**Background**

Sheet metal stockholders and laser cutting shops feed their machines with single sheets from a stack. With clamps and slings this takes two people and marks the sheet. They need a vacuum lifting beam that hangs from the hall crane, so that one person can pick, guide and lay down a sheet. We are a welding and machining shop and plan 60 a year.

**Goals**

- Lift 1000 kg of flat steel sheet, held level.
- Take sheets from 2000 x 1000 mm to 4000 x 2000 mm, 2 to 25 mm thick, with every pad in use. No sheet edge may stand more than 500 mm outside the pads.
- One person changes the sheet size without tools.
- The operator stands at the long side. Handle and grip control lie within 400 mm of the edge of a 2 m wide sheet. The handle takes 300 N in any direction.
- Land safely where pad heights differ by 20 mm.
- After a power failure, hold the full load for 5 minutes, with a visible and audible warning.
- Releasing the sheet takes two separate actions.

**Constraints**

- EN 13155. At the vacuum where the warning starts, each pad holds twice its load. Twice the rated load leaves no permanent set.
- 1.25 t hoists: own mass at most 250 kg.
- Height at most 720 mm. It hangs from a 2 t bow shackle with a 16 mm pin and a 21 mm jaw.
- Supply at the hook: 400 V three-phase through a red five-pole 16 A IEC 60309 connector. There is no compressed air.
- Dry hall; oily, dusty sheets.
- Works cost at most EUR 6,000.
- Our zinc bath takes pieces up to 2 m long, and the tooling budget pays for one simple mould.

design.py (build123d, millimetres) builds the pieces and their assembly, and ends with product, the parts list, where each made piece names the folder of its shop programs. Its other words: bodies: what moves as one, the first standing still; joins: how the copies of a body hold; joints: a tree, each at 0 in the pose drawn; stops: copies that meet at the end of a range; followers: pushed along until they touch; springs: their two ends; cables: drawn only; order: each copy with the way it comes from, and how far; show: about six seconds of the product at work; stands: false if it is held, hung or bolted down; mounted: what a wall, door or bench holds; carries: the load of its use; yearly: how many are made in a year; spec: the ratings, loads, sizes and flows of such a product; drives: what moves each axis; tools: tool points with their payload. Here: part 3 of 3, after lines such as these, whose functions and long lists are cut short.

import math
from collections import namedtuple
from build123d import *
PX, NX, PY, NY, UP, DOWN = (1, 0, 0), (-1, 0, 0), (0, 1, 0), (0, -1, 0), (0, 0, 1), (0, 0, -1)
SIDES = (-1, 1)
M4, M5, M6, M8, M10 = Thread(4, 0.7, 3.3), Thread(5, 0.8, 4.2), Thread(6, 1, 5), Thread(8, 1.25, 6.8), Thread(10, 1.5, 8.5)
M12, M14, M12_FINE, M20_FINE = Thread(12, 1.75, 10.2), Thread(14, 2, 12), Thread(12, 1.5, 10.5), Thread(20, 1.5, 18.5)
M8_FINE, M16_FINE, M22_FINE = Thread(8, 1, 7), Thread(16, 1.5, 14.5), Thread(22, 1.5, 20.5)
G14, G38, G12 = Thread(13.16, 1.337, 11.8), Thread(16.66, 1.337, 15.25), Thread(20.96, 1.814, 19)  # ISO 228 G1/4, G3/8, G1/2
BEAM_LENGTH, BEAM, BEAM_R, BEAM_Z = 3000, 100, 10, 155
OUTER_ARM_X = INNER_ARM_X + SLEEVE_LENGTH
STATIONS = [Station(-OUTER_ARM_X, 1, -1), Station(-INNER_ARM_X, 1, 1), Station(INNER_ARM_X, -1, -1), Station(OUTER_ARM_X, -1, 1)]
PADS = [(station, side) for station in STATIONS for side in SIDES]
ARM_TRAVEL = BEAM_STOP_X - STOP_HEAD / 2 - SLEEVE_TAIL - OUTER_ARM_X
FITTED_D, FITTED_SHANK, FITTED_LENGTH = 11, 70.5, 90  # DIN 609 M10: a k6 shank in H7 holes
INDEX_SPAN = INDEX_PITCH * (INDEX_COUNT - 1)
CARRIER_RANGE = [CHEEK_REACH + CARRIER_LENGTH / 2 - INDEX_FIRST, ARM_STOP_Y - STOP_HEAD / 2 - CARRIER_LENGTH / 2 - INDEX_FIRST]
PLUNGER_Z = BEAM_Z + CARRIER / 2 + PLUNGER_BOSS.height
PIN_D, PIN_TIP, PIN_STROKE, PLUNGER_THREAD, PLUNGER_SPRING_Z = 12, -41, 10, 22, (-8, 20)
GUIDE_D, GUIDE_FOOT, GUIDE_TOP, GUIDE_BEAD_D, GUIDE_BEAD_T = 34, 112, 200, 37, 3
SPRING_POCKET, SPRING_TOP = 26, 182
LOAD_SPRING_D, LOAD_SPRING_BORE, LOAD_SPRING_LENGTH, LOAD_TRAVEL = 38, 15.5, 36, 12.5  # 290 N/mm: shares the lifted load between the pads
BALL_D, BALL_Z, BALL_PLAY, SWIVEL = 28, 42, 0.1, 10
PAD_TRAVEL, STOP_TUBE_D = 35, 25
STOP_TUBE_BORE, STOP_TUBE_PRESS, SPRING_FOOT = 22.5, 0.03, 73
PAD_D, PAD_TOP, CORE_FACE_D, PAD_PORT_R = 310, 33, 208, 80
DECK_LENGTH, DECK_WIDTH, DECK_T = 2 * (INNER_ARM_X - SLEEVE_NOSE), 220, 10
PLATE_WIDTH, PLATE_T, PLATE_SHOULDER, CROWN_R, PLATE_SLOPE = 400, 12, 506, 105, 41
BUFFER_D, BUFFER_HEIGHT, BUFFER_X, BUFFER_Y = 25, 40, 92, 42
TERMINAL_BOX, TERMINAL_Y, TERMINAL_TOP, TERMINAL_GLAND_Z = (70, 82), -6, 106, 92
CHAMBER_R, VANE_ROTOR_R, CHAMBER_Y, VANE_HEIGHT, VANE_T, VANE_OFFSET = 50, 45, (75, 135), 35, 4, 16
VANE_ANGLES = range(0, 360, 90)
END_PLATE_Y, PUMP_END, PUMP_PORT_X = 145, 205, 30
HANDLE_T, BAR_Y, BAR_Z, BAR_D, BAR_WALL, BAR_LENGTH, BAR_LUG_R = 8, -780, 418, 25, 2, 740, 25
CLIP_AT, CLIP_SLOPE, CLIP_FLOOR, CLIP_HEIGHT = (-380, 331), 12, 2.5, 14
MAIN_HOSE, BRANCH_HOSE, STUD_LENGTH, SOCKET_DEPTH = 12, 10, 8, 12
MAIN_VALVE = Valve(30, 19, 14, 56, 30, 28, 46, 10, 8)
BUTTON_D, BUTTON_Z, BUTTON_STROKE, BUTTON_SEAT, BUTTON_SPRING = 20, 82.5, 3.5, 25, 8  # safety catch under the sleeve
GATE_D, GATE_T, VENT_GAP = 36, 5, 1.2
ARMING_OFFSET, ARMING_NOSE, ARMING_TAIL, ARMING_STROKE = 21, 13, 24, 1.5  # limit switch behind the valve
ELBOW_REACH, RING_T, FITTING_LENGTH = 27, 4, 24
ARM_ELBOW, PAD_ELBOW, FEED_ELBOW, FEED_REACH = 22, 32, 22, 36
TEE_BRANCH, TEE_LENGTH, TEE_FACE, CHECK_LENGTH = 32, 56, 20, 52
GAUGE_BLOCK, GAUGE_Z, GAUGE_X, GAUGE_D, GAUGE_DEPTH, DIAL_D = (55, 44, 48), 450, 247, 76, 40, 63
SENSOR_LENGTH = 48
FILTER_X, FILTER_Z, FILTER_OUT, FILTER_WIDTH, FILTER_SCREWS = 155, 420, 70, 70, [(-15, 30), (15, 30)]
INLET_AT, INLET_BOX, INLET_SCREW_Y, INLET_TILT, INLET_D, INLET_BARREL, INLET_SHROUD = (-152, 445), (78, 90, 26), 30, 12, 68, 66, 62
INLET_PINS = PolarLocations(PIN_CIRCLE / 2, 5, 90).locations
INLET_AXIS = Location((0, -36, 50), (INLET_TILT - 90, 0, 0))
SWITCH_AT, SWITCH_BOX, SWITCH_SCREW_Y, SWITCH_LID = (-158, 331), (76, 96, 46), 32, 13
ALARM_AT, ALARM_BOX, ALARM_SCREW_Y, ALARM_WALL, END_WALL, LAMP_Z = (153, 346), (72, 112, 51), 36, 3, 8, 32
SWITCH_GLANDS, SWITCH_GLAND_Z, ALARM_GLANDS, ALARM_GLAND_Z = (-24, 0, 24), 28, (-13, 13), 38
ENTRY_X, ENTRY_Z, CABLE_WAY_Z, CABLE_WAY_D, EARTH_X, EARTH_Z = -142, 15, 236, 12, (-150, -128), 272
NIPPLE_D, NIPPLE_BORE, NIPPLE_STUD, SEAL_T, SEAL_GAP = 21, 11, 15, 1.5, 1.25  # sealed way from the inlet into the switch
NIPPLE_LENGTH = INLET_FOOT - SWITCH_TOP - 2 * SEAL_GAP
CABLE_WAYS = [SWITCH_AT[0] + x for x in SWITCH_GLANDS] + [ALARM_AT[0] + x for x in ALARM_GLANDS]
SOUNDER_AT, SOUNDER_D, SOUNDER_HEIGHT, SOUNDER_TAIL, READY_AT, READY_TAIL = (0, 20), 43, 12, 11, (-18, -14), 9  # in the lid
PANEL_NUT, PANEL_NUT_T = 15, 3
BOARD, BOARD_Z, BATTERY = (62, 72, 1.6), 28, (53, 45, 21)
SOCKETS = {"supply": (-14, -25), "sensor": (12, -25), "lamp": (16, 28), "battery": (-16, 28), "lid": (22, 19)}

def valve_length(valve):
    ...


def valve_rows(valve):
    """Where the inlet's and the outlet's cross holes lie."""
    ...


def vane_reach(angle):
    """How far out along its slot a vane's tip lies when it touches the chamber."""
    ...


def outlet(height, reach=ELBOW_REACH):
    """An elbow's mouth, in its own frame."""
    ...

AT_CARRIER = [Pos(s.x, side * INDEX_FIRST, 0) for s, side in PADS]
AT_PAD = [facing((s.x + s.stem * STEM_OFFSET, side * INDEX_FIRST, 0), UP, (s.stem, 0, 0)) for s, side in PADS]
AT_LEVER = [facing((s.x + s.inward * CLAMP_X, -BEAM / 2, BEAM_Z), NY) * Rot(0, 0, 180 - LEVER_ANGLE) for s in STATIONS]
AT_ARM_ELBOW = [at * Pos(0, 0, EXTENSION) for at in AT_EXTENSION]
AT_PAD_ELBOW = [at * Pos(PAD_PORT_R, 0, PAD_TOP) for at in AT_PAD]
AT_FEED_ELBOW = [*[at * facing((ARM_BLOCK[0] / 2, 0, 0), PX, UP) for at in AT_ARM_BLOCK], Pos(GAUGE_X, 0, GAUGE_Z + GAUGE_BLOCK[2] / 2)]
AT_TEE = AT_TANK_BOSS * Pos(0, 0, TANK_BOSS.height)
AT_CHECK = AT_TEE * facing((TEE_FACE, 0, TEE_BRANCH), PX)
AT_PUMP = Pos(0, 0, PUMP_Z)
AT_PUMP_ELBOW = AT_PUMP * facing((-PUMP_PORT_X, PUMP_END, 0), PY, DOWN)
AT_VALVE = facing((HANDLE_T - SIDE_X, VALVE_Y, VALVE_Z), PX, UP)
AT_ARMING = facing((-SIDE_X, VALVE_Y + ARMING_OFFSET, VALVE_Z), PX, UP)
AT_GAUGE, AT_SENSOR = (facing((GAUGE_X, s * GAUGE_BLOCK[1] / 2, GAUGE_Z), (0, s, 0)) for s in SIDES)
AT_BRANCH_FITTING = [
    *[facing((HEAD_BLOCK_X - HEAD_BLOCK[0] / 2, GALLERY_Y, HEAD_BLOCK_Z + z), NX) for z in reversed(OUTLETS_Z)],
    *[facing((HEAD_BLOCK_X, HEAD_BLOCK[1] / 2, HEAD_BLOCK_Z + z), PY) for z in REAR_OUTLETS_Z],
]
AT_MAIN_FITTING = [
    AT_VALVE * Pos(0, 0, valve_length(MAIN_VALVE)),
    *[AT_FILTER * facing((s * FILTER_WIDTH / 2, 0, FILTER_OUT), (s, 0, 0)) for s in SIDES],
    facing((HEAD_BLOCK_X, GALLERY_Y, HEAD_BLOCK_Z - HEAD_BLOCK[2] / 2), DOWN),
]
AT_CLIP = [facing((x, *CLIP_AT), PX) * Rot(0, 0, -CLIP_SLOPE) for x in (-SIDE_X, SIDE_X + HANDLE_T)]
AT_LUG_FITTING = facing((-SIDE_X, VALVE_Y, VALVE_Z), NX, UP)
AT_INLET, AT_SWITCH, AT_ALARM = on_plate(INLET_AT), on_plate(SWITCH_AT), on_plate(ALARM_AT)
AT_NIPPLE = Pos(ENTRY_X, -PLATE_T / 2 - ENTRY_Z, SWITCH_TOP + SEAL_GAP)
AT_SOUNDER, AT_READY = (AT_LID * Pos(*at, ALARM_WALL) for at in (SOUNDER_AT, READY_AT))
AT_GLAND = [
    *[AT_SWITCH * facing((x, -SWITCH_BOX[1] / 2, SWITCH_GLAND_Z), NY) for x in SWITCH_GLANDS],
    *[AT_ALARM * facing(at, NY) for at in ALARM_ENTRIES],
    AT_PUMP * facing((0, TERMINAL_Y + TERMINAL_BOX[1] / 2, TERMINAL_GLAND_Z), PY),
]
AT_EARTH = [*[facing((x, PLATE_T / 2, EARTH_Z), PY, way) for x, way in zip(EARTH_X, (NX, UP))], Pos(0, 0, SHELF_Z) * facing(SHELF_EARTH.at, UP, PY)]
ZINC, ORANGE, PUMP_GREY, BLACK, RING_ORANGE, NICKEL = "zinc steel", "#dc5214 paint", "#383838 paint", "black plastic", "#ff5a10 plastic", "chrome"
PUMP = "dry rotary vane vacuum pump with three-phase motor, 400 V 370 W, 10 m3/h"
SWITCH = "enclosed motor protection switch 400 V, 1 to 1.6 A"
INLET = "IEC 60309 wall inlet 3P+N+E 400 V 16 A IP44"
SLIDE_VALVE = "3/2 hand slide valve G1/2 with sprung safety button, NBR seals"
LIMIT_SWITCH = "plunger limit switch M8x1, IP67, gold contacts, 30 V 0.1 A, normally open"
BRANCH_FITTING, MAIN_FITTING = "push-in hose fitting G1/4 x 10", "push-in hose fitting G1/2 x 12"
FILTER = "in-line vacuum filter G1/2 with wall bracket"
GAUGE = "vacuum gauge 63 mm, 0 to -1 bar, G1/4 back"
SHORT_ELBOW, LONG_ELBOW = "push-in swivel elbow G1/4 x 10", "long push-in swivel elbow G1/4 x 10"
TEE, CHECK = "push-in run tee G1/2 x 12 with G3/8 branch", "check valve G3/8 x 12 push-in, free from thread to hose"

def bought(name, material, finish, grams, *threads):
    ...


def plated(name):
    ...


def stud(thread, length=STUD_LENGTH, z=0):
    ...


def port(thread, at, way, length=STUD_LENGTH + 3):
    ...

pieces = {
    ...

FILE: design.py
    "Slide valve core": bought(SLIDE_VALVE, "brass", NICKEL, 500, port(G12, (0, 0, 0), UP), port(G12, (0, 0, valve_length(MAIN_VALVE)), DOWN)),
    "Slide valve sleeve": bought(SLIDE_VALVE, "aluminium", "#e01818 paint", 110),
    "Safety button": bought(SLIDE_VALVE, "stainless steel 303", NICKEL, 25),
    "Button spring": bought(SLIDE_VALVE, "stainless spring steel 301", "steel", 1),
    "Arm elbow": bought(SHORT_ELBOW, "brass", NICKEL, 45, stud(G14)),
    "Arm elbow ring": bought(SHORT_ELBOW, "acetal (POM)", RING_ORANGE, 1),
    "Pad elbow": bought(LONG_ELBOW, "brass", NICKEL, 55, stud(G14)),
    "Pad elbow ring": bought(LONG_ELBOW, "acetal (POM)", RING_ORANGE, 1),
    "Feed elbow": bought("swivel hose elbow G1/4 x 10 with union nut", "brass", NICKEL, 55, stud(G14)),
    "Pump elbow": bought("swivel hose elbow G3/8 x 12 with union nut", "brass", NICKEL, 75, stud(G38)),
    "Branch fitting": bought(BRANCH_FITTING, "brass", NICKEL, 28, stud(G14)),
    "Branch fitting ring": bought(BRANCH_FITTING, "acetal (POM)", "#c82808 plastic", 1),
    "Main fitting": bought(MAIN_FITTING, "brass", NICKEL, 55, stud(G12)),
    "Main fitting ring": bought(MAIN_FITTING, "acetal (POM)", "#c82808 plastic", 1),
    "Lug fitting": bought("push-in bulkhead fitting G1/2 x 12", "brass", NICKEL, 75, stud(G12, STUD_LENGTH + HANDLE_T)),
    "Hose clip": bought("screw-on snap clip for 12 mm hose", "PA6", "grey plastic", 3),
    "Tank tee": bought(TEE, "brass", NICKEL, 150, stud(G12), port(G38, (TEE_FACE, 0, TEE_BRANCH), NX)),
    "Tank tee ring": bought(TEE, "acetal (POM)", "#c82808 plastic", 2),
    "Check valve": bought(CHECK, "brass", NICKEL, 80, stud(G38)),
    "Check valve ring": bought(CHECK, "acetal (POM)", "#c82808 plastic", 1),
    "Tank plug": bought("hexagon plug G1/4 with NBR seal", "brass", NICKEL, 20, stud(G14)),
    "Silencer": bought("sintered silencer G3/8", "sintered bronze", "bronze", 35, stud(G38)),
    "Filter head": bought(FILTER, "aluminium", "aluminium", 330, *[port(G12, (s * FILTER_WIDTH / 2, 0, FILTER_OUT), (-s, 0, 0)) for s in SIDES]),
    "Filter bowl": bought(FILTER, "PC", "clear", 40),
    "Filter element": bought(FILTER, "HDPE", "white plastic", 10),
    "Gauge case": bought(GAUGE, "steel", "#484a4c plastic", 150, stud(G14)),
    "Gauge dial": bought(GAUGE, "aluminium", "#e8e6d8 paint", 10),
    "Gauge needle": bought(GAUGE, "aluminium", "black paint", 1),
    "Gauge window": bought(GAUGE, "PC", "clear", 8),
    "Vacuum switch": bought("vacuum switch G1/4, 48 V 0.5 A, gold contacts, normally open, closes at -0.65 bar", "brass", "brass", 80, stud(G14)),
    "Arming switch": bought(LIMIT_SWITCH, "brass", NICKEL, 20, stud(M8_FINE, HANDLE_T + ARMING_NOSE, HANDLE_T + ARMING_NOSE)),
    "Arming plunger": bought(LIMIT_SWITCH, "stainless steel 303", NICKEL, 2),
    "Buffer": bought("rubber-metal buffer 25x40, M8 female and M8 stud cut to 9", "rubber NR", "black rubber", 45, stud(M8, DECK_T - 1), port(M8, (0, 0, BUFFER_HEIGHT), DOWN, 12)),
    "Motor frame": bought(PUMP, "aluminium", PUMP_GREY, 1900, port(M12_FINE, (0, TERMINAL_Y + TERMINAL_BOX[1] / 2, TERMINAL_GLAND_Z), NY, END_WALL)),
    "Terminal lid": bought(PUMP, "aluminium", PUMP_GREY, 90),
    "Motor terminals": bought(PUMP, "brass", "brass", 50),
    "Fan shield": bought(PUMP, "aluminium", PUMP_GREY, 550),
    "Pump shield": bought(PUMP, "cast iron", PUMP_GREY, 1200),
    "Fan cowl": bought(PUMP, "PP", PUMP_GREY, 90),
    "Motor fan": bought(PUMP, "PP", BLACK, 45),
    "Motor stator": bought(PUMP, "steel", "copper", 3800),
    "Motor rotor": bought(PUMP, "steel", "steel", 2100),
    "Bearing inner ring": bought(PUMP, "bearing steel 100Cr6", "steel", 28),  # 6203
    "Bearing outer ring": bought(PUMP, "bearing steel 100Cr6", "steel", 37),
    "Vane rotor": bought(PUMP, "cast iron", "steel", 2200),
    "Vane": bought(PUMP, "carbon", "#202020 plastic", 14),
    "Pump cylinder": bought(PUMP, "cast iron", "cast iron", 1800),
    "Pump end plate": bought(PUMP, "cast iron", "cast iron", 800),
    "Pump filter housing": bought(PUMP, "aluminium", "aluminium", 390, *[port(G38, (s * PUMP_PORT_X, PUMP_END, 0), NY) for s in SIDES]),
    "Pump cartridge": bought(PUMP, "paper", "#d8b060 plastic", 25),
    "Pump cover": bought(PUMP, "PA6", PUMP_GREY, 220),
    "Inlet housing": bought(INLET, "PA6", "#e8e8e8 plastic", 140, *[port(M4, (0, s * INLET_SCREW_Y, 0), UP, 10) for s in SIDES],
                            port(M16_FINE, (ENTRY_X - INLET_AT[0], -INLET_BOX[1] / 2, ENTRY_Z), PY, END_WALL)),
    "Inlet shroud": bought(INLET, "PA6", "#c41414 plastic", 90),
    "Inlet pin": bought(INLET, "brass", NICKEL, 13),
    "Inlet earth pin": bought(INLET, "brass", NICKEL, 25),
    "Nipple": bought("hexagon conduit nipple M16x1.5", "PA6 V0", "grey plastic", 7, stud(M16_FINE, NIPPLE_STUD), stud(M16_FINE, SEAL_GAP + END_WALL, NIPPLE_LENGTH + SEAL_GAP + END_WALL)),
    "Nipple seal": bought("sealing washer 16x21x1.5", "rubber NBR", "black rubber", 1),
    "Nipple nut": bought("gland locknut M16x1.5", "brass", NICKEL, 3, port(M16_FINE, (0, 0, 0), UP, PANEL_NUT_T)),
    "Switch box": bought(SWITCH, "PC V0", "#e8e8e8 plastic", 110, *[port(M4, (0, s * SWITCH_SCREW_Y, 0), UP, 10) for s in SIDES],
                         *[port(M12_FINE, (x, -SWITCH_BOX[1] / 2, SWITCH_GLAND_Z), PY, END_WALL) for x in SWITCH_GLANDS]),
    "Switch lid": bought(SWITCH, "PC V0", "#1478dc plastic", 60),
    "Switch button": bought(SWITCH, "PC V0", "#b4aca4 plastic", 12),
    "Switch breaker": bought(SWITCH, "PA6 V0", "grey plastic", 180),
    "Switch charger": bought("potted power supply module, 230 V to 24 V 3 W, with fuse and leads", "PA6 V0", BLACK, 20),
    "Battery": bought("NiMH battery pack 12 V 800 mAh, 10 x AAA", "PVC", "#2c8040 plastic", 130),
    "Alarm lamp": bought("flashing LED panel lamp 12 V 0.3 W, amber, M12", "PC", "#f0a030 plastic", 10, stud(M12_FINE, END_WALL + 2)),
    "Ready lamp": bought("LED panel lamp 12 V 0.12 W, green, M12", "PC", "#20a040 plastic", 5, stud(M12_FINE, READY_TAIL)),
    "Sounder": bought("piezo panel sounder 12 V 0.4 W, pulsed tone, 100 dB at 1 m, M22", "PA6", BLACK, 25, stud(M22_FINE, SOUNDER_TAIL)),
    "Sounder nut": bought("locknut M22x1.5", "PA6", BLACK, 2, port(M22_FINE, (0, 0, 0), UP, PANEL_NUT_T)),
    "Panel nut": bought("gland locknut M12x1.5", "brass", NICKEL, 2, port(M12_FINE, (0, 0, 0), UP, PANEL_NUT_T)),
    "Grommet": bought("cable grommet 8x12", "rubber EPDM", "black rubber", 1),
    "Earth lug": bought("crimp ring terminal M6", "copper", "tin", 2),
    "Gland": {"bought": "GLAND M12"}, "Insert": {"bought": "INSERT M4x8"},
    "Beam stop screw": plated("ISO4762 M10x20"), "Beam stop nut": plated("ISO7040 M10"),
    "Arm stop screw": plated("ISO4762 M10x20"), "Arm stop nut": plated("ISO7040 M10"),
    "Deck bolt": plated("ISO4017 M10x30"), "Deck nut": plated("ISO7040 M10"),
    "Arm bolt": bought("hexagon fitted bolt DIN 609 M10x90, class 8.8", "bolt steel 23MnB4", ZINC, 75, stud(M10, FITTED_LENGTH - FITTED_SHANK, -FITTED_SHANK)),
    "Arm nut": plated("ISO7040 M10"),
    "Stem washer": bought("large washer 15x44x3", "steel", ZINC, 32), "Stem nut": plated("ISO4035 M14"),
    "Hub screw": plated("ISO4762 M6x16"), "Manifold screw": plated("ISO4762 M5x35"),
    "Handle screw": plated("ISO4762 M8x16"), "Lug screw": plated("ISO4762 M6x16"), "Clip screw": plated("ISO4762 M5x10"),
    "Shelf screw": plated("ISO4762 M8x16"), "Foot screw": plated("ISO4762 M8x30"), "Foot nut": plated("ISO7040 M8"),
    "Filter screw": plated("ISO4762 M5x8"), "Gauge block screw": plated("ISO4762 M5x60"),
    "Box screw": plated("ISO4762 M4x20"), "Earth screw": plated("ISO4762 M6x8"),
    "Board screw": {"bought": "TAPPING 2.9x9.5"}, "Lid screw": {"bought": "TAPPING 2.9x9.5"},
}


def of(n, *names):
    """Copy n of each of the pieces."""
    return [f"{name}-{n}" for name in names]


def several(name, count, n=1):
    """The nth set of count copies."""
    return [f"{name}-{(n - 1) * count + k}" for k in range(1, count + 1)]


def put(copies, way=None, travel=60):
    return {"put": [copies] if isinstance(copies, str) else copies, **({"from": way, "travel": travel} if way else {})}


def group(name, *steps):
    return {"group": name, "steps": list(steps)}


def joint(name, kind, on, at, axis, limits=None, **more):
    """A joint, which moves the body of the same name."""
    return {"name": name, "type": kind, "on": on, "moves": name, "at": at, "axis": axis, **({"range": limits} if limits else {}), **more}


def stop(name, at, *between):
    return {"joint": name, "at": at, "between": list(between)}


def point(at, x=0, y=0, z=0):
    return (at * Pos(x, y, z)).position


ROTOR = ["Motor rotor-1", "Motor fan-1", "Vane rotor-1", *several("Bearing inner ring", 2)]
PUMP_UNIT = [*of(1, "Motor frame", "Terminal lid", "Motor terminals", "Fan shield", "Pump shield", "Fan cowl", "Motor stator", "Pump cylinder", "Pump end plate",
                 "Pump filter housing", "Pump cartridge", "Pump cover"), *several("Bearing outer ring", 2), *ROTOR, *several("Vane", 4)]
bodies = {"frame": ["Beam-1"], "pump": ROTOR, "release valve": ["Slide valve sleeve-1", "Button spring-1"], "safety button": ["Safety button-1"],
          "arming": ["Arming plunger-1"], "motor switch": ["Switch button-1"], "gauge": ["Gauge needle-1"]}

# All welds are MAG. Those of the bulkheads and tank bosses run all round and are leak-tested; those of the crush tubes and sleeve floors are dressed flush.
# Pipe threads take anaerobic sealant; screws in tapped metal, but for the earth screws, take medium threadlocker.
joins = [
    *[[copy, "Beam-1", "weld"] for copy in [*of(1, "Tank boss", "Port boss", "Bulkhead", "Deck angle", "Head rib"), *of(2, "Bulkhead", "Deck angle", "Head rib")]],
    *[[rib, angle, "weld"] for rib in several("Head rib", 2) for angle in several("Deck angle", 2)],
    ["Lifting plate-1", "Head base-1", "weld"],
    *[[side, other, "weld"] for side in several("Side plate", 2) for other in ("Head base-1", "Lifting plate-1")],
    *[[plate, "Handlebar-1", "weld"] for plate in several("Handle plate", 2)],
    *[[copy, "Handlebar-1", "press"] for copy in several("Grip", 2)],
    *[[copy, "Beam-1", "press"] for copy in several("Beam cap", 2)],  # beam and arm caps hold by barbed ribs, drawn as a plain skirt
    *[[copy, "Lifting plate-1", "press"] for copy in several("Grommet", len(CABLE_WAYS))],
    *[[copy, "Alarm box-1", "press"] for copy in several("Insert", 2)],  # knurled and set in hot
    ["Battery-1", "Alarm box-1", "glue"],  # self-adhesive hook-and-loop tape, from which it pulls off for changing
    ["Switch charger-1", "Switch box-1", "glue"],
    ["Gauge window-1", "Gauge case-1", "press"], ["Gauge dial-1", "Gauge case-1", "glue"],  # the gauge comes closed from its maker
]
joints = [
    joint("pump", "hinge", "frame", point(AT_PUMP), NY),
    # The gauge's tube, the motor switch's latch, the limit switch's spring and the slide valve's O-rings, whose friction keeps its sleeve set, are inside the bought units
    joint("gauge", "hinge", "frame", point(AT_GAUGE, z=GAUGE_DEPTH - 11), NY, [0, 270], holds_by="load"),
    joint("motor switch", "slide", "frame", point(AT_SWITCH, z=SWITCH_BOX[2] + SWITCH_LID), PY, [0, 3]),
    joint("release valve", "slide", "frame", point(AT_VALVE, z=valve_rows(MAIN_VALVE)[1]), NX, [0, MAIN_VALVE.stroke],
          after={"safety button": BUTTON_STROKE}, holds_by=["Slide valve sleeve-1", "Slide valve core-1"]),
    joint("safety button", "slide", "release valve", point(AT_VALVE, -MAIN_VALVE.d / 2, 0, BUTTON_Z), UP, [0, BUTTON_STROKE]),
    joint("arming", "slide", "frame", point(AT_ARMING, z=HANDLE_T + ARMING_NOSE), NX, [0, ARMING_STROKE]),
]
stops = [stop("release valve", at, "Slide valve sleeve-1", "Slide valve core-1") for at in (0, MAIN_VALVE.stroke)]
springs = [{"copy": "Button spring-1", "from": ["release valve", point(AT_VALVE, -BUTTON_SEAT, 0, BUTTON_Z)], "to": ["safety button", point(AT_VALVE, -BUTTON_SEAT - BUTTON_SPRING, 0, BUTTON_Z)]}]
followers = [{"joint": "arming", "between": ["Arming plunger-1", "Slide valve sleeve-1"], "toward": -1}]

for n, angle in enumerate(VANE_ANGLES, 1):
    slot, reaches = AT_PUMP * Rot(0, -angle, 0), [vane_reach(a) - vane_reach(angle) for a in range(360)]
    bodies[f"vane {n}"] = [f"Vane-{n}"]
    joints.append(joint(f"vane {n}", "slide", "pump", point(slot, VANE_HEIGHT, sum(CHAMBER_Y) / 2, VANE_OFFSET), slot.x_axis.direction, [min(reaches), max(reaches)]))
    followers.append({"joint": f"vane {n}", "between": [f"Vane-{n}", "Pump cylinder-1"], "toward": 1})

for n, (station, side) in enumerate(PADS, 1):
    m, at = (n + 1) // 2, AT_PAD[n - 1]
    crossarm, carrier_body, plunger, stem_body, pad = f"crossarm {m}", f"carrier {n}", f"plunger {n}", f"stem {n}", f"pad {n}"
    bodies |= {
        carrier_body: of(n, "Carrier", "Plunger boss", "Plunger body", "Plunger spring", "Stem guide", "Guide bush", "Lower bush"),
        plunger: of(n, "Plunger knob"),
        stem_body: of(n, "Stem", "Stop tube", "Pad spring", "Load spring", "Stem washer") + several("Stem nut", 2, n),
        pad: of(n, "Pad core", "Pad lip", "Pad hub", "Ball insert", "Pad elbow", "Pad elbow ring") + several("Hub screw", 4, n),
    }
    joins += [[*of(n, "Plunger boss", "Carrier"), "weld"], [*of(n, "Stem guide", "Carrier"), "weld"], [*of(n, "Guide bush", "Stem guide"), "press"],
              [*of(n, "Lower bush", "Stem guide"), "press"], [*of(n, "Stop tube", "Stem"), "press"], [*of(n, "Load spring", "Stem"), "press"],
              [*of(n, "Pad lip", "Pad core"), "press"], [*of(n, "Arm cap", "Arm"), "press"]]
    if side < 0:
        outward, clamp, outer = (-station.inward, 0, 0), f"clamp {m}", abs(station.x) == OUTER_ARM_X
        neighbour = m + station.inward * (1 if outer else -1)
        bodies |= {crossarm: of(m, "Sleeve", "Sleeve floor", "Collar", "Bridge", "Clamp boss", "Arm manifold", "Feed elbow"), clamp: of(m, "Clamp lever", "Lever button")}
        joins += [[*of(m, name, "Sleeve"), "weld"] for name in ("Sleeve floor", "Collar", "Clamp boss")]
        joints += [
            joint(crossarm, "slide", "frame", (station.x, 0, BEAM_Z), outward, [0, ARM_TRAVEL], holds_by=[f"Clamp lever-{m}", "Beam-1"],
                  after={clamp: 180, **({} if outer else {f"clamp {neighbour}": 180, f"crossarm {neighbour}": ARM_TRAVEL})}),
            joint(clamp, "screw", crossarm, point(AT_LEVER[m - 1]), NY, [0, 180], pitch=M12.pitch),  # half a turn frees the sleeve; turned on, the lever screws right out
        ]
        stops += ([stop(crossarm, 0, f"Sleeve-{m}", f"Sleeve-{neighbour}"), stop(crossarm, ARM_TRAVEL, f"Sleeve-{m}", f"Beam stop screw-{1 + (station.x > 0)}")] if outer else
                  [stop(crossarm, 0, f"Collar-{m}", "Deck angle-1"), stop(crossarm, ARM_TRAVEL, f"Sleeve-{m}", f"Sleeve-{neighbour}")])
    bodies[crossarm] += (of(n, "Cheek", "Arm", "Arm cap", "Arm stop screw", "Arm stop nut", "Manifold screw", "Extension", "Arm elbow", "Arm elbow ring")
                         + several("Crush tube", 3, n) + several("Arm bolt", 3, n) + several("Arm nut", 3, n))
    joins += [[f"Cheek-{n}", other, "weld"] for other in of(m, "Sleeve", "Bridge")] + [[tube, f"Arm-{n}", "weld"] for tube in several("Crush tube", 3, n)]
    joints += [
        joint(carrier_body, "slide", crossarm, point(AT_CARRIER[n - 1], z=BEAM_Z), (0, side, 0), CARRIER_RANGE, after={plunger: PIN_STROKE}, holds_by=of(n, "Plunger knob", "Arm")),
        joint(plunger, "slide", carrier_body, point(AT_CARRIER[n - 1], z=PLUNGER_Z), UP, [0, PIN_STROKE]),
        joint(stem_body, "slide", carrier_body, point(at, z=(GUIDE_FOOT + GUIDE_TOP) / 2), UP, [-LOAD_TRAVEL, PAD_TRAVEL]),
        joint(pad, "ball", stem_body, point(at, z=BALL_Z), UP, [-SWIVEL, SWIVEL], holds_by="load"),
    ]
    stops += [stop(carrier_body, CARRIER_RANGE[0], *of(n, "Carrier", "Cheek")), stop(carrier_body, CARRIER_RANGE[1], *of(n, "Carrier", "Arm stop screw")),
              stop(stem_body, PAD_TRAVEL, *of(n, "Stop tube", "Guide bush"))]
    springs += [
        {"copy": f"Pad spring-{n}", "from": [stem_body, point(at, z=SPRING_FOOT)], "to": [carrier_body, point(at, z=SPRING_TOP)]},
        {"copy": f"Plunger spring-{n}", "from": [plunger, point(AT_CARRIER[n - 1], z=PLUNGER_Z + PLUNGER_SPRING_Z[0])], "to": [carrier_body, point(AT_CARRIER[n - 1], z=PLUNGER_Z + PLUNGER_SPRING_Z[1])]},
    ]


def stop_nut_step(copy, way):
    """In through the tube's open end, and up its screw."""
    return {"put": [copy], "path": [Vector(DOWN) * 20, Vector(way) * 60]}


def fitting_step(kind, n, way):
    return put(of(n, f"{kind} fitting", f"{kind} fitting ring"), way)


def carrier_steps(n):
    """A pad on its stem, and the carrier that it goes into."""
    station, _ = PADS[n - 1]
    return [
        group(f"pad {n}", put(f"Pad core-{n}"), {"put": [f"Pad lip-{n}"], "in_place": "opened"}, put(f"Stem-{n}", UP), put(f"Ball insert-{n}", UP, 240), put(f"Pad hub-{n}", UP, 240),
              put(several("Hub screw", 4, n), UP, 200), put(of(n, "Pad elbow", "Pad elbow ring"), UP, 200), put(f"Stop tube-{n}", UP, 240), put(f"Pad spring-{n}", UP, 240)),
        group(f"carrier {n}", put(f"Carrier-{n}"), put(f"Plunger boss-{n}", UP), put(f"Stem guide-{n}", (station.stem, 0, 0)), put(f"Guide bush-{n}", DOWN, 100), put(f"Lower bush-{n}", DOWN),
              put(f"@pad {n}", DOWN, 170), put(f"Load spring-{n}", UP, 80), put(f"Stem washer-{n}", UP), *[put(nut, UP) for nut in several("Stem nut", 2, n)]),
    ]


def crossarm_steps(m):
    """A saddle with its two half arms, manifold and carriers."""
    inward, halves = (STATIONS[m - 1].inward, 0, 0), [(2 * m - 1, NY), (2 * m, PY)]
    steps = [put(f"Sleeve-{m}"), put(f"Sleeve floor-{m}", DOWN), put(f"Cheek-{2 * m}", inward, 200), put(f"Cheek-{2 * m - 1}", -Vector(inward)), put(f"Bridge-{m}", UP),
             put(f"Collar-{m}", inward), put(f"Clamp boss-{m}", NY, 120)]
    for n, way in halves:
        steps += [put(f"@half arm {n}", way, 120), put(several("Arm bolt", 3, n), -Vector(inward), 130),
                  {"put": several("Arm nut", 3, n), "path": [Vector(inward) * 30, Vector(UP) * 120]}]
    steps += [put(f"Arm manifold-{m}", UP), put(several("Manifold screw", 2, m), UP), put(f"Feed elbow-{m}", inward, 200)]
    for n, way in halves:
        steps += [put(f"Extension-{n}", way, 660), put(of(n, "Arm elbow", "Arm elbow ring"), way, 600), put(f"@carrier {n}", way, 620),
                  put(of(n, "Plunger body", "Plunger knob", "Plunger spring"), UP, 120), put(f"Arm stop screw-{n}", UP, 120),
                  stop_nut_step(f"Arm stop nut-{n}", way), put(f"Arm cap-{n}", way)]
    arms = [group(f"half arm {n}", put(f"Arm-{n}"), put(several("Crush tube", 3, n), inward, 80)) for n, _ in halves]
    return [*arms, *carrier_steps(2 * m - 1), *carrier_steps(2 * m), group(f"crossarm {m}", *steps), put(f"@crossarm {m}", -Vector(inward), 1320), put(of(m, "Clamp lever", "Lever button"), NY, 60)]


order = [
    put("Beam-1"), put("Bulkhead-1", NX), put("Bulkhead-2", PX), put("Tank boss-1", NY), put("Port boss-1", DOWN),
    put("Deck angle-1", NY), put("Deck angle-2", PY), put(several("Head rib", 2), DOWN, 120),
    group("head", put("Head base-1"), put("Lifting plate-1", UP), put("Side plate-1", NX), put("Side plate-2", PX)),
    put("@head", UP), put(several("Deck bolt", 8), UP, 480), put(several("Deck nut", 8), DOWN, 130),
    put(["Tank tee-1", "Tank tee ring-1"], NY, 100), put(["Check valve-1", "Check valve ring-1"], PX, 30),
    put("Tank plug-1", NX), put("Tank plug-2", PX), put("Tank plug-3", DOWN, 30),
    put(several("Buffer", 4), UP, 450), put(several("Grommet", len(CABLE_WAYS)), PY, 160), put(several("Earth lug", 2), PY, 160), put(several("Earth screw", 2), PY, 160),
    group("pump", put(PUMP_UNIT), put("Pump shelf-1", DOWN), put(several("Foot nut", 2, 1), NX), put(several("Foot nut", 2, 2), PX), put(several("Foot screw", 4), DOWN),
          put(["Silencer-1", "Pump elbow-1"], PY), put("Gland-7", PY, 220), put("Earth lug-3", UP, 200), put("Earth screw-3", UP, 200)),
    put("@pump", PY, 330), put(several("Shelf screw", 4), UP, 420),
    group("inlet", put([*of(1, "Inlet housing", "Inlet shroud", "Inlet earth pin"), *several("Inlet pin", 4)]), put("Nipple seal-2", DOWN), put("Nipple-1", DOWN), put("Nipple seal-1", DOWN)),
    group("switch", put(of(1, "Switch box", "Switch breaker")), put("Switch charger-1", NY), *[put(gland_copy, DOWN) for gland_copy in several("Gland", 3)],
          put("@inlet", UP), {"put": ["Nipple nut-1"], "path": [Vector(DOWN) * 8, Vector(NY) * 60]}, put(of(1, "Switch lid", "Switch button"), NY)),
    put("@switch", NY, 220), put(several("Box screw", 4), PY, 260),
    group("alarm", put("Alarm box-1"), put(several("Insert", 2), PY), put("Battery-1", NY), put("Alarm lamp-1", UP), put(several("Gland", 3, 2), DOWN),
          *[{"put": [f"Panel nut-{n}"], "path": [Vector(way) * 8.5, Vector(NY) * 50]} for n, way in ((3, UP), (1, UP), (2, UP), (4, DOWN))],
          put("Alarm board-1", NY), put(several("Board screw", 4), NY)),
    group("alarm lid", put("Alarm lid-1"), put(["Sounder-1", "Ready lamp-1"], NY), put(["Sounder nut-1", "Panel nut-5"], PY)),
    put("@alarm", NY, 180), put(several("Box screw", 2, 3), PY, 260), put("@alarm lid", NY, 130), put(several("Lid screw", 4), NY, 130),
    group("filter", put(of(1, "Filter head", "Filter bowl", "Filter element")), fitting_step("Main", 2, PX), fitting_step("Main", 3, NX)),
    put("@filter", PY, 260), put(several("Filter screw", 2), PY, 260),
    put("Head manifold-1", NX), put(several("Manifold screw", 2, 5), NX), fitting_step("Main", 4, DOWN),
    *[fitting_step("Branch", n, way) for n, way in enumerate((NX, NX, PY, PY, PY), 1)],
    put("Gauge block-1", PX), put(several("Gauge block screw", 2), PX, 80), put("Feed elbow-5", UP), put("Vacuum switch-1", PY),
    put(of(1, "Gauge case", "Gauge dial", "Gauge needle", "Gauge window"), NY),
    *[step for m in (2, 3, 1, 4) for step in crossarm_steps(m)],
    put(several("Beam stop screw", 2), UP), stop_nut_step("Beam stop nut-1", NX), stop_nut_step("Beam stop nut-2", PX), put("Beam cap-1", NX), put("Beam cap-2", PX),
    group("handle", put("Handlebar-1"), put("Handle plate-1", NX, 180), put("Handle plate-2", PX, 180), put("Grip-1", NX, 160), put("Grip-2", PX, 160),
          put("Valve lug-1", UP, 100), put(several("Lug screw", 2), NX), put(of(1, "Slide valve core", "Slide valve sleeve", "Safety button", "Button spring"), UP, 80),
          put("Lug fitting-1", NX), fitting_step("Main", 1, PX), put(of(1, "Arming switch", "Arming plunger"), NX), put(several("Hose clip", 2), PX), put(several("Clip screw", 2), PX)),
    put("@handle", NY, 750), put(several("Handle screw", 3, 1), NX, 30), put(several("Handle screw", 3, 2), PX, 30),
]


def leaving(at, z, body="frame", x=0, y=0):
    """A point of a cable that runs along the z of that place."""
    return [body, point(at, x, y, z), at.z_axis.direction]


def entering(at, z, body="frame", x=0, y=0):
    return [body, point(at, x, y, z), -at.z_axis.direction]


def via(*points, at=Location(), body="frame"):
    return [[body, point(at, *p), None] for p in points]


def cable(d, finish, *through):
    """Where no direction is given, the cable runs on smoothly between its neighbours."""
    through = [list(p) for p in through]
    for k, p in enumerate(through):
        if p[2] is None:
            legs = [(b[1] - a[1]).normalized() for a, b in zip(through[max(k - 1, 0):k + 1], through[max(k, 1):k + 2])]
            p[2] = sum(legs, Vector()).normalized()
    return {"d": d, "finish": finish, "through": through}


def hose(d, start, *between, end, bodies=("frame", "frame")):
    """Clear polyurethane vacuum hose, pushed home in the mouths of two fittings."""
    return cable(d, "clear", *[leaving(start, z, bodies[0]) for z in (-SOCKET_DEPTH, RING_T)], *between, *[entering(end, z, bodies[1]) for z in (RING_T, -SOCKET_DEPTH)])


def pad_hose(n):
    """From an arm's manifold to a pad, in an arch that reaches the last index hole. It comes down inside the pad's rim, and nowhere lies lower than the pad's elbow."""
    station, side = PADS[n - 1]
    crossarm, pad, at = f"crossarm {(n + 1) // 2}", f"pad {n}", AT_PAD[n - 1]
    arch = ([(-140, 110, 255), (-270, 130, 262), (-305, 235, 262), (-235, 275, 235)] if station.stem != station.inward else
            [(-78, 146, 278), (-35, 165, 322), (60, 215, 318), (130, 310, 265), (178, 290, 190)])
    riser = [pad, point(at, PAD_PORT_R + ELBOW_REACH + RING_T + 3 * BRANCH_HOSE, 0, PAD_TOP + PAD_ELBOW + 3 * BRANCH_HOSE), Vector(DOWN)]
    return hose(BRANCH_HOSE, AT_ARM_ELBOW[n - 1] * outlet(ARM_ELBOW), *via(*[(station.x + station.inward * x, side * y, z) for x, y, z in arch], body=crossarm), riser,
                end=AT_PAD_ELBOW[n - 1] * outlet(PAD_ELBOW), bodies=(crossarm, pad))


def feed_hose(m, *run):
    """From a crossarm to the head's manifold. The coil behind the sleeve pays out the arm's travel."""
    station, body = STATIONS[m - 1], f"crossarm {m}"
    coil = [(75 + 5 * k, COIL_Y + COIL_R * math.cos(k * math.pi / 2), COIL_Z - COIL_R * math.sin(k * math.pi / 2)) for k in range(4 * COIL_TURNS + 3)]
    points = [(50, 50, 330), (64, 128, 265), *coil, (185, 72, 250)]
    return hose(BRANCH_HOSE, AT_FEED_ELBOW[m - 1] * outlet(FEED_ELBOW, FEED_REACH), *via(*[(station.x + station.inward * x, y, z) for x, y, z in points], body=body), *via(*run),
                end=BRANCH_MOUTHS[m - 1], bodies=(body, "frame"))


def behind_plate(k):
    """Out of gland k, and back through its grommet in the lifting plate."""
    return [leaving(AT_GLAND[k], -10), leaving(AT_GLAND[k], 22), *[["frame", Vector(CABLE_WAYS[k], y, CABLE_WAY_Z), Vector(PY)] for y in (-PLATE_T / 2 - 1, PLATE_T)]]


def backward(through):
    return [[body, at, -way] for body, at, way in reversed(through)]


def to_socket(name, pin, pins):
    """Down into a pin of one of the board's keyed JST XH sockets."""
    x, y = SOCKETS[name]
    return [entering(AT_ALARM, BOARD_Z + BOARD[2] + z, x=x + 2.5 * (pin - (pins - 1) / 2), y=y) for z in (9, 0)]


def inlet_wire(k, finish):
    """From a pin of the inlet, through the nipple, to the switch."""
    pin, lay = INLET_PINS[k].position, PolarLocations(2.6, 5, 90).locations[k].position
    conduit = [["frame", point(AT_NIPPLE, lay.X, lay.Y, z), Vector(DOWN)] for z in (NIPPLE_LENGTH + SEAL_GAP + END_WALL + 2, -NIPPLE_STUD)]
    return cable(2.4, finish, entering(AT_INLET * INLET_AXIS, INLET_BARREL - 16, x=pin.X, y=pin.Y), *via((5 + pin.X / 2, -12 + pin.Y / 3, 36), at=AT_INLET), *conduit,
                 ["frame", point(AT_SWITCH, ENTRY_X - SWITCH_AT[0] + pin.X / 2, 22, ENTRY_Z - lay.Y), Vector(DOWN)])


COIL_R, COIL_TURNS, COIL_Y, COIL_Z = 40, 4, 107, 160
MAIN_MOUTHS, BRANCH_MOUTHS = ([at * Pos(0, 0, FITTING_LENGTH) for at in places] for places in (AT_MAIN_FITTING, AT_BRANCH_FITTING))
PAIR = ["red plastic", BLACK]
# Vacuum: pads > arm manifolds > head manifold > filter > slide valve > tank > check valve > pump > silencer.
#   The gauge and the vacuum switch read the pads' side of the filter, by a hose of their own from the head manifold.
# 400 V 3P+N+E, 16 A inlet, from the crane: five wires through the sealed nipple to the motor protection switch, which stops the pump and is set to 1.4 A.
#   Pump motor, 370 W, 1.4 A: from that switch by a 4 x 0.75 mm2 cable with earth. The frame has its own earth wire and stud, and a bond bridges the buffers.
# 24 V, 0.125 A, from the fused charger behind the switch: by a two-core cable to J1 of the alarm board, which charges the battery with 40 mA.
# 12 V, 0.06 A, from the battery on J2: amber lamp on J4, sounder and green lamp on J5; vacuum switch and arming switch each by a two-core cable on J3.
#   Green needs vacuum in the pads, mains and a sound battery. If one of them is missing, or a switch's cable breaks, sounder and amber lamp warn, unless the slide valve is at release.
# Each coil stretches as its crossarm moves out, but is drawn riding on the crossarm
cables = [
    *[pad_hose(n) for n in range(1, len(PADS) + 1)],
    feed_hose(1, (-420, 70, 370), (-330, 20, 465)),
    feed_hose(2, (-290, 55, 350), (-305, 20, 420)),
    feed_hose(3, (250, 130, 330), (150, 135, 441), (-160, 120, 441)),
    feed_hose(4, (440, 140, 300), (300, 185, 350), (130, 160, 461), (-160, 120, 461)),
    hose(MAIN_HOSE, MAIN_MOUTHS[3], *via((-214, 50, 335), (-142, 88, 360), (-20, 80, 462)), end=MAIN_MOUTHS[2]),
    hose(MAIN_HOSE, MAIN_MOUTHS[1], *via((270, 70, 366), (240, 8, 282), (230, -120, 276)), entering(AT_CLIP[1] * outlet(CLIP_HEIGHT, 0), 0),
         *via((232, -520, 374), (205, -645, 442)), end=MAIN_MOUTHS[0]),
    hose(MAIN_HOSE, AT_LUG_FITTING * Pos(0, 0, FITTING_LENGTH), *via((-286, -645, 450), (-228, -565, 434), (-192, -490, 376)), leaving(AT_CLIP[0] * outlet(CLIP_HEIGHT, 0), 0),
         end=AT_TEE * Pos(0, 0, TEE_LENGTH)),
    hose(MAIN_HOSE, AT_CHECK * Pos(0, 0, CHECK_LENGTH), *via((-66, -68, 104), (-64, 5, 84), (-60, 150, 105)), end=AT_PUMP_ELBOW * outlet(FEED_ELBOW, FEED_REACH)),
    hose(BRANCH_HOSE, BRANCH_MOUTHS[4], *via((-160, 120, 481), (150, 125, 478), (290, 98, 478), (338, 46, 488)), end=AT_FEED_ELBOW[4] * outlet(FEED_ELBOW, FEED_REACH)),
    *[inlet_wire(k, f"{colour} plastic") for k, colour in enumerate(("green", "brown", "black", "grey", "blue"))],
    cable(6.4, "black rubber", *via((24, -18, SWITCH_GLAND_Z), at=AT_SWITCH), *behind_plate(2), *via((-125, 75, 275), (-88, 105, 395), (-28, 100, 432)),
          entering(AT_GLAND[6], 24), entering(AT_GLAND[6], -37)),
    cable(3.4, "green plastic", *via((0, -18, SWITCH_GLAND_Z), at=AT_SWITCH), *behind_plate(1), *via((-168, 32, 250), (-188, 20, 268)), ["frame", point(AT_EARTH[0], 18, 0, 2.5), Vector(PX)]),
    cable(3.4, "green plastic", ["frame", point(AT_EARTH[1], 18, 0, 2.5), Vector(UP)], *via((-110, 22, 312), (-93, 30, 284)), ["frame", point(AT_EARTH[2], 18, 0, 2.5), Vector(NY)]),
    *[cable(1.6, f"{colour} plastic", ["frame", point(AT_SWITCH, -14, y, 34), Vector(NX)], entering(AT_SWITCH, 23, x=-25, y=y))
      for y, colour in ((18, "brown"), (14, "blue"), (0, "white"), (-4, "white"))],
    cable(5, "grey plastic", *via((-24, -12, 19), at=AT_SWITCH), *behind_plate(0), *via((-135, 80, 226), (0, 85, 226), (105, 75, 226)), *backward(behind_plate(3))),
    cable(4.5, "grey plastic", leaving(AT_SENSOR, SENSOR_LENGTH), *via((235, 108, 420), (195, 108, 290)), *backward(behind_plate(4))),
    cable(4, "grey plastic", entering(AT_ARMING, -ARMING_TAIL),  # tied to the hose along the handle
          *via((-262, -655, 450), (-224, -578, 440), (-196, -530, 412), (-190, -490, 390), (-186, -380, 343), (-190, -200, 290), (-182, -105, 244), (-160, -66, 222), (-100, -64, 219), (0, -64, 219), (100, -64, 219), (146, -50, 226)),
          entering(AT_GLAND[5], 22), entering(AT_GLAND[5], -10)),
    *[cable(1.2, PAIR[pin % 2], entering(AT_GLAND[k], -10, x=1.2 * (pin % 2) - 0.6), *via(*over, (SOCKETS[name][0] + 2.5 * (pin - (pins - 1) / 2), -31, 44), at=AT_ALARM), *to_socket(name, pin, pins))
      for k, name, first, pins, over in ((3, "supply", 0, 2, []), (4, "sensor", 0, 4, []), (5, "sensor", 2, 4, [(3, -42, 30)])) for pin in (first, first + 1)],
    *[cable(1.2, PAIR[pin], *via((2.5 * pin - 1.25, 46, LAMP_Z + 2), (SOCKETS["lamp"][0] + 2.5 * pin - 2, 35, 43), at=AT_ALARM), *to_socket("lamp", pin, 2)) for pin in range(2)],
    *[cable(1.2, PAIR[pin != 1], entering(at, -tail, x=x), *via(*over, at=AT_ALARM), *to_socket("lid", pin, 3))
      for at, tail, x, pin, over in ((AT_SOUNDER, SOUNDER_TAIL, 3, 0, [(11, 20, 39), (16, 19, 43)]), (AT_SOUNDER, SOUNDER_TAIL, -3, 1, [(4, 14, 38), (18, 14, 44)]),
                                     (AT_READY, READY_TAIL, -2, 1, [(-10, -6, 40), (20, 10, 44)]), (AT_READY, READY_TAIL, 2, 2, [(-8, -10, 40), (23, 9, 44)]))],
    *[cable(1.2, PAIR[pin], *via(*[(SOCKETS["battery"][0] + 2.5 * pin - 1.25, y, z) for y, z in ((BATTERY[1] / 2, 18), (34, 19), (41, 30), (35, 44))], at=AT_ALARM), *to_socket("battery", pin, 2))
      for pin in range(2)],
]


def each(name, count, value):
    return {f"{name} {n}": value for n in range(1, count + 1)}


show = [
    {"move": {"motor switch": 3, "safety button": BUTTON_STROKE, **each("clamp", 4, 180), **each("plunger", 8, PIN_STROKE)}, "seconds": 0.5},
    {"move": {"pump": 720, "release valve": MAIN_VALVE.stroke, "crossarm 1": 700, "crossarm 4": 700, "crossarm 2": 110, "crossarm 3": 110, **each("carrier", 8, INDEX_SPAN)}, "seconds": 2.2},
    {"move": {"pump": 900, "safety button": BUTTON_STROKE - VENT_GAP + 0.1, **each("clamp", 4, 0), **each("plunger", 8, 0)}, "seconds": 0.5},
    {"move": {"pump": 1260, **each("stem", 8, 25)}, "seconds": 1},
    {"move": {"pump": 1440, "gauge": 180, "release valve": 0}, "seconds": 0.5},
    {"move": {"pump": 1800, "gauge": 215, "safety button": 0, **each("stem", 8, -3)}, "seconds": 1},
    {"move": {"pump": 2160, **{f"pad {n}.tilt": -side * 6 for n, (_, side) in enumerate(PADS, 1)}}, "seconds": 0.8},
]

PAYLOAD = 1000
PAD_LOAD = round(PAYLOAD * 9.81 / len(PADS))
product = {
    "name": "Vacuum sheet lifting beam, eight pads, 1000 kg",
    "yearly": 60,
    "pieces": pieces, "bodies": bodies, "joins": joins, "joints": joints, "stops": stops, "springs": springs, "followers": followers,
    "cables": cables, "order": order, "show": show,
    "drives": [{"joint": "pump", "by": ["Motor stator-1", "Motor rotor-1"], "rated": 2.5, "peak": 5, "speed": 8400}],
    "tools": [{"on": f"Pad core-{n}", "at": point(at), "payload_kg": PAYLOAD / len(PADS)} for n, at in enumerate(AT_PAD, 1)],
    "carries": [{"on": several("Pad core", len(PADS)), "newtons": PAD_LOAD * len(PADS)}],
    "stands": False, "mounted": ["Lifting plate-1"],  # it swings by its eye on a crane hook, and is parked on its pads
    "spec": {
        "grams": 204000,
        "size": [BEAM_LENGTH, None, None], "volts": 400, "watts": 370,
        "flows": [
            {"of": "air", "bar": -0.8, "in": point(AT_VALVE, z=valve_length(MAIN_VALVE)), "out": point(AT_VALVE), "bore": 7,
             "open": {"release valve": 0}, "shut": {"safety button": BUTTON_STROKE, "release valve": MAIN_VALVE.stroke}},
        ],
    },
}
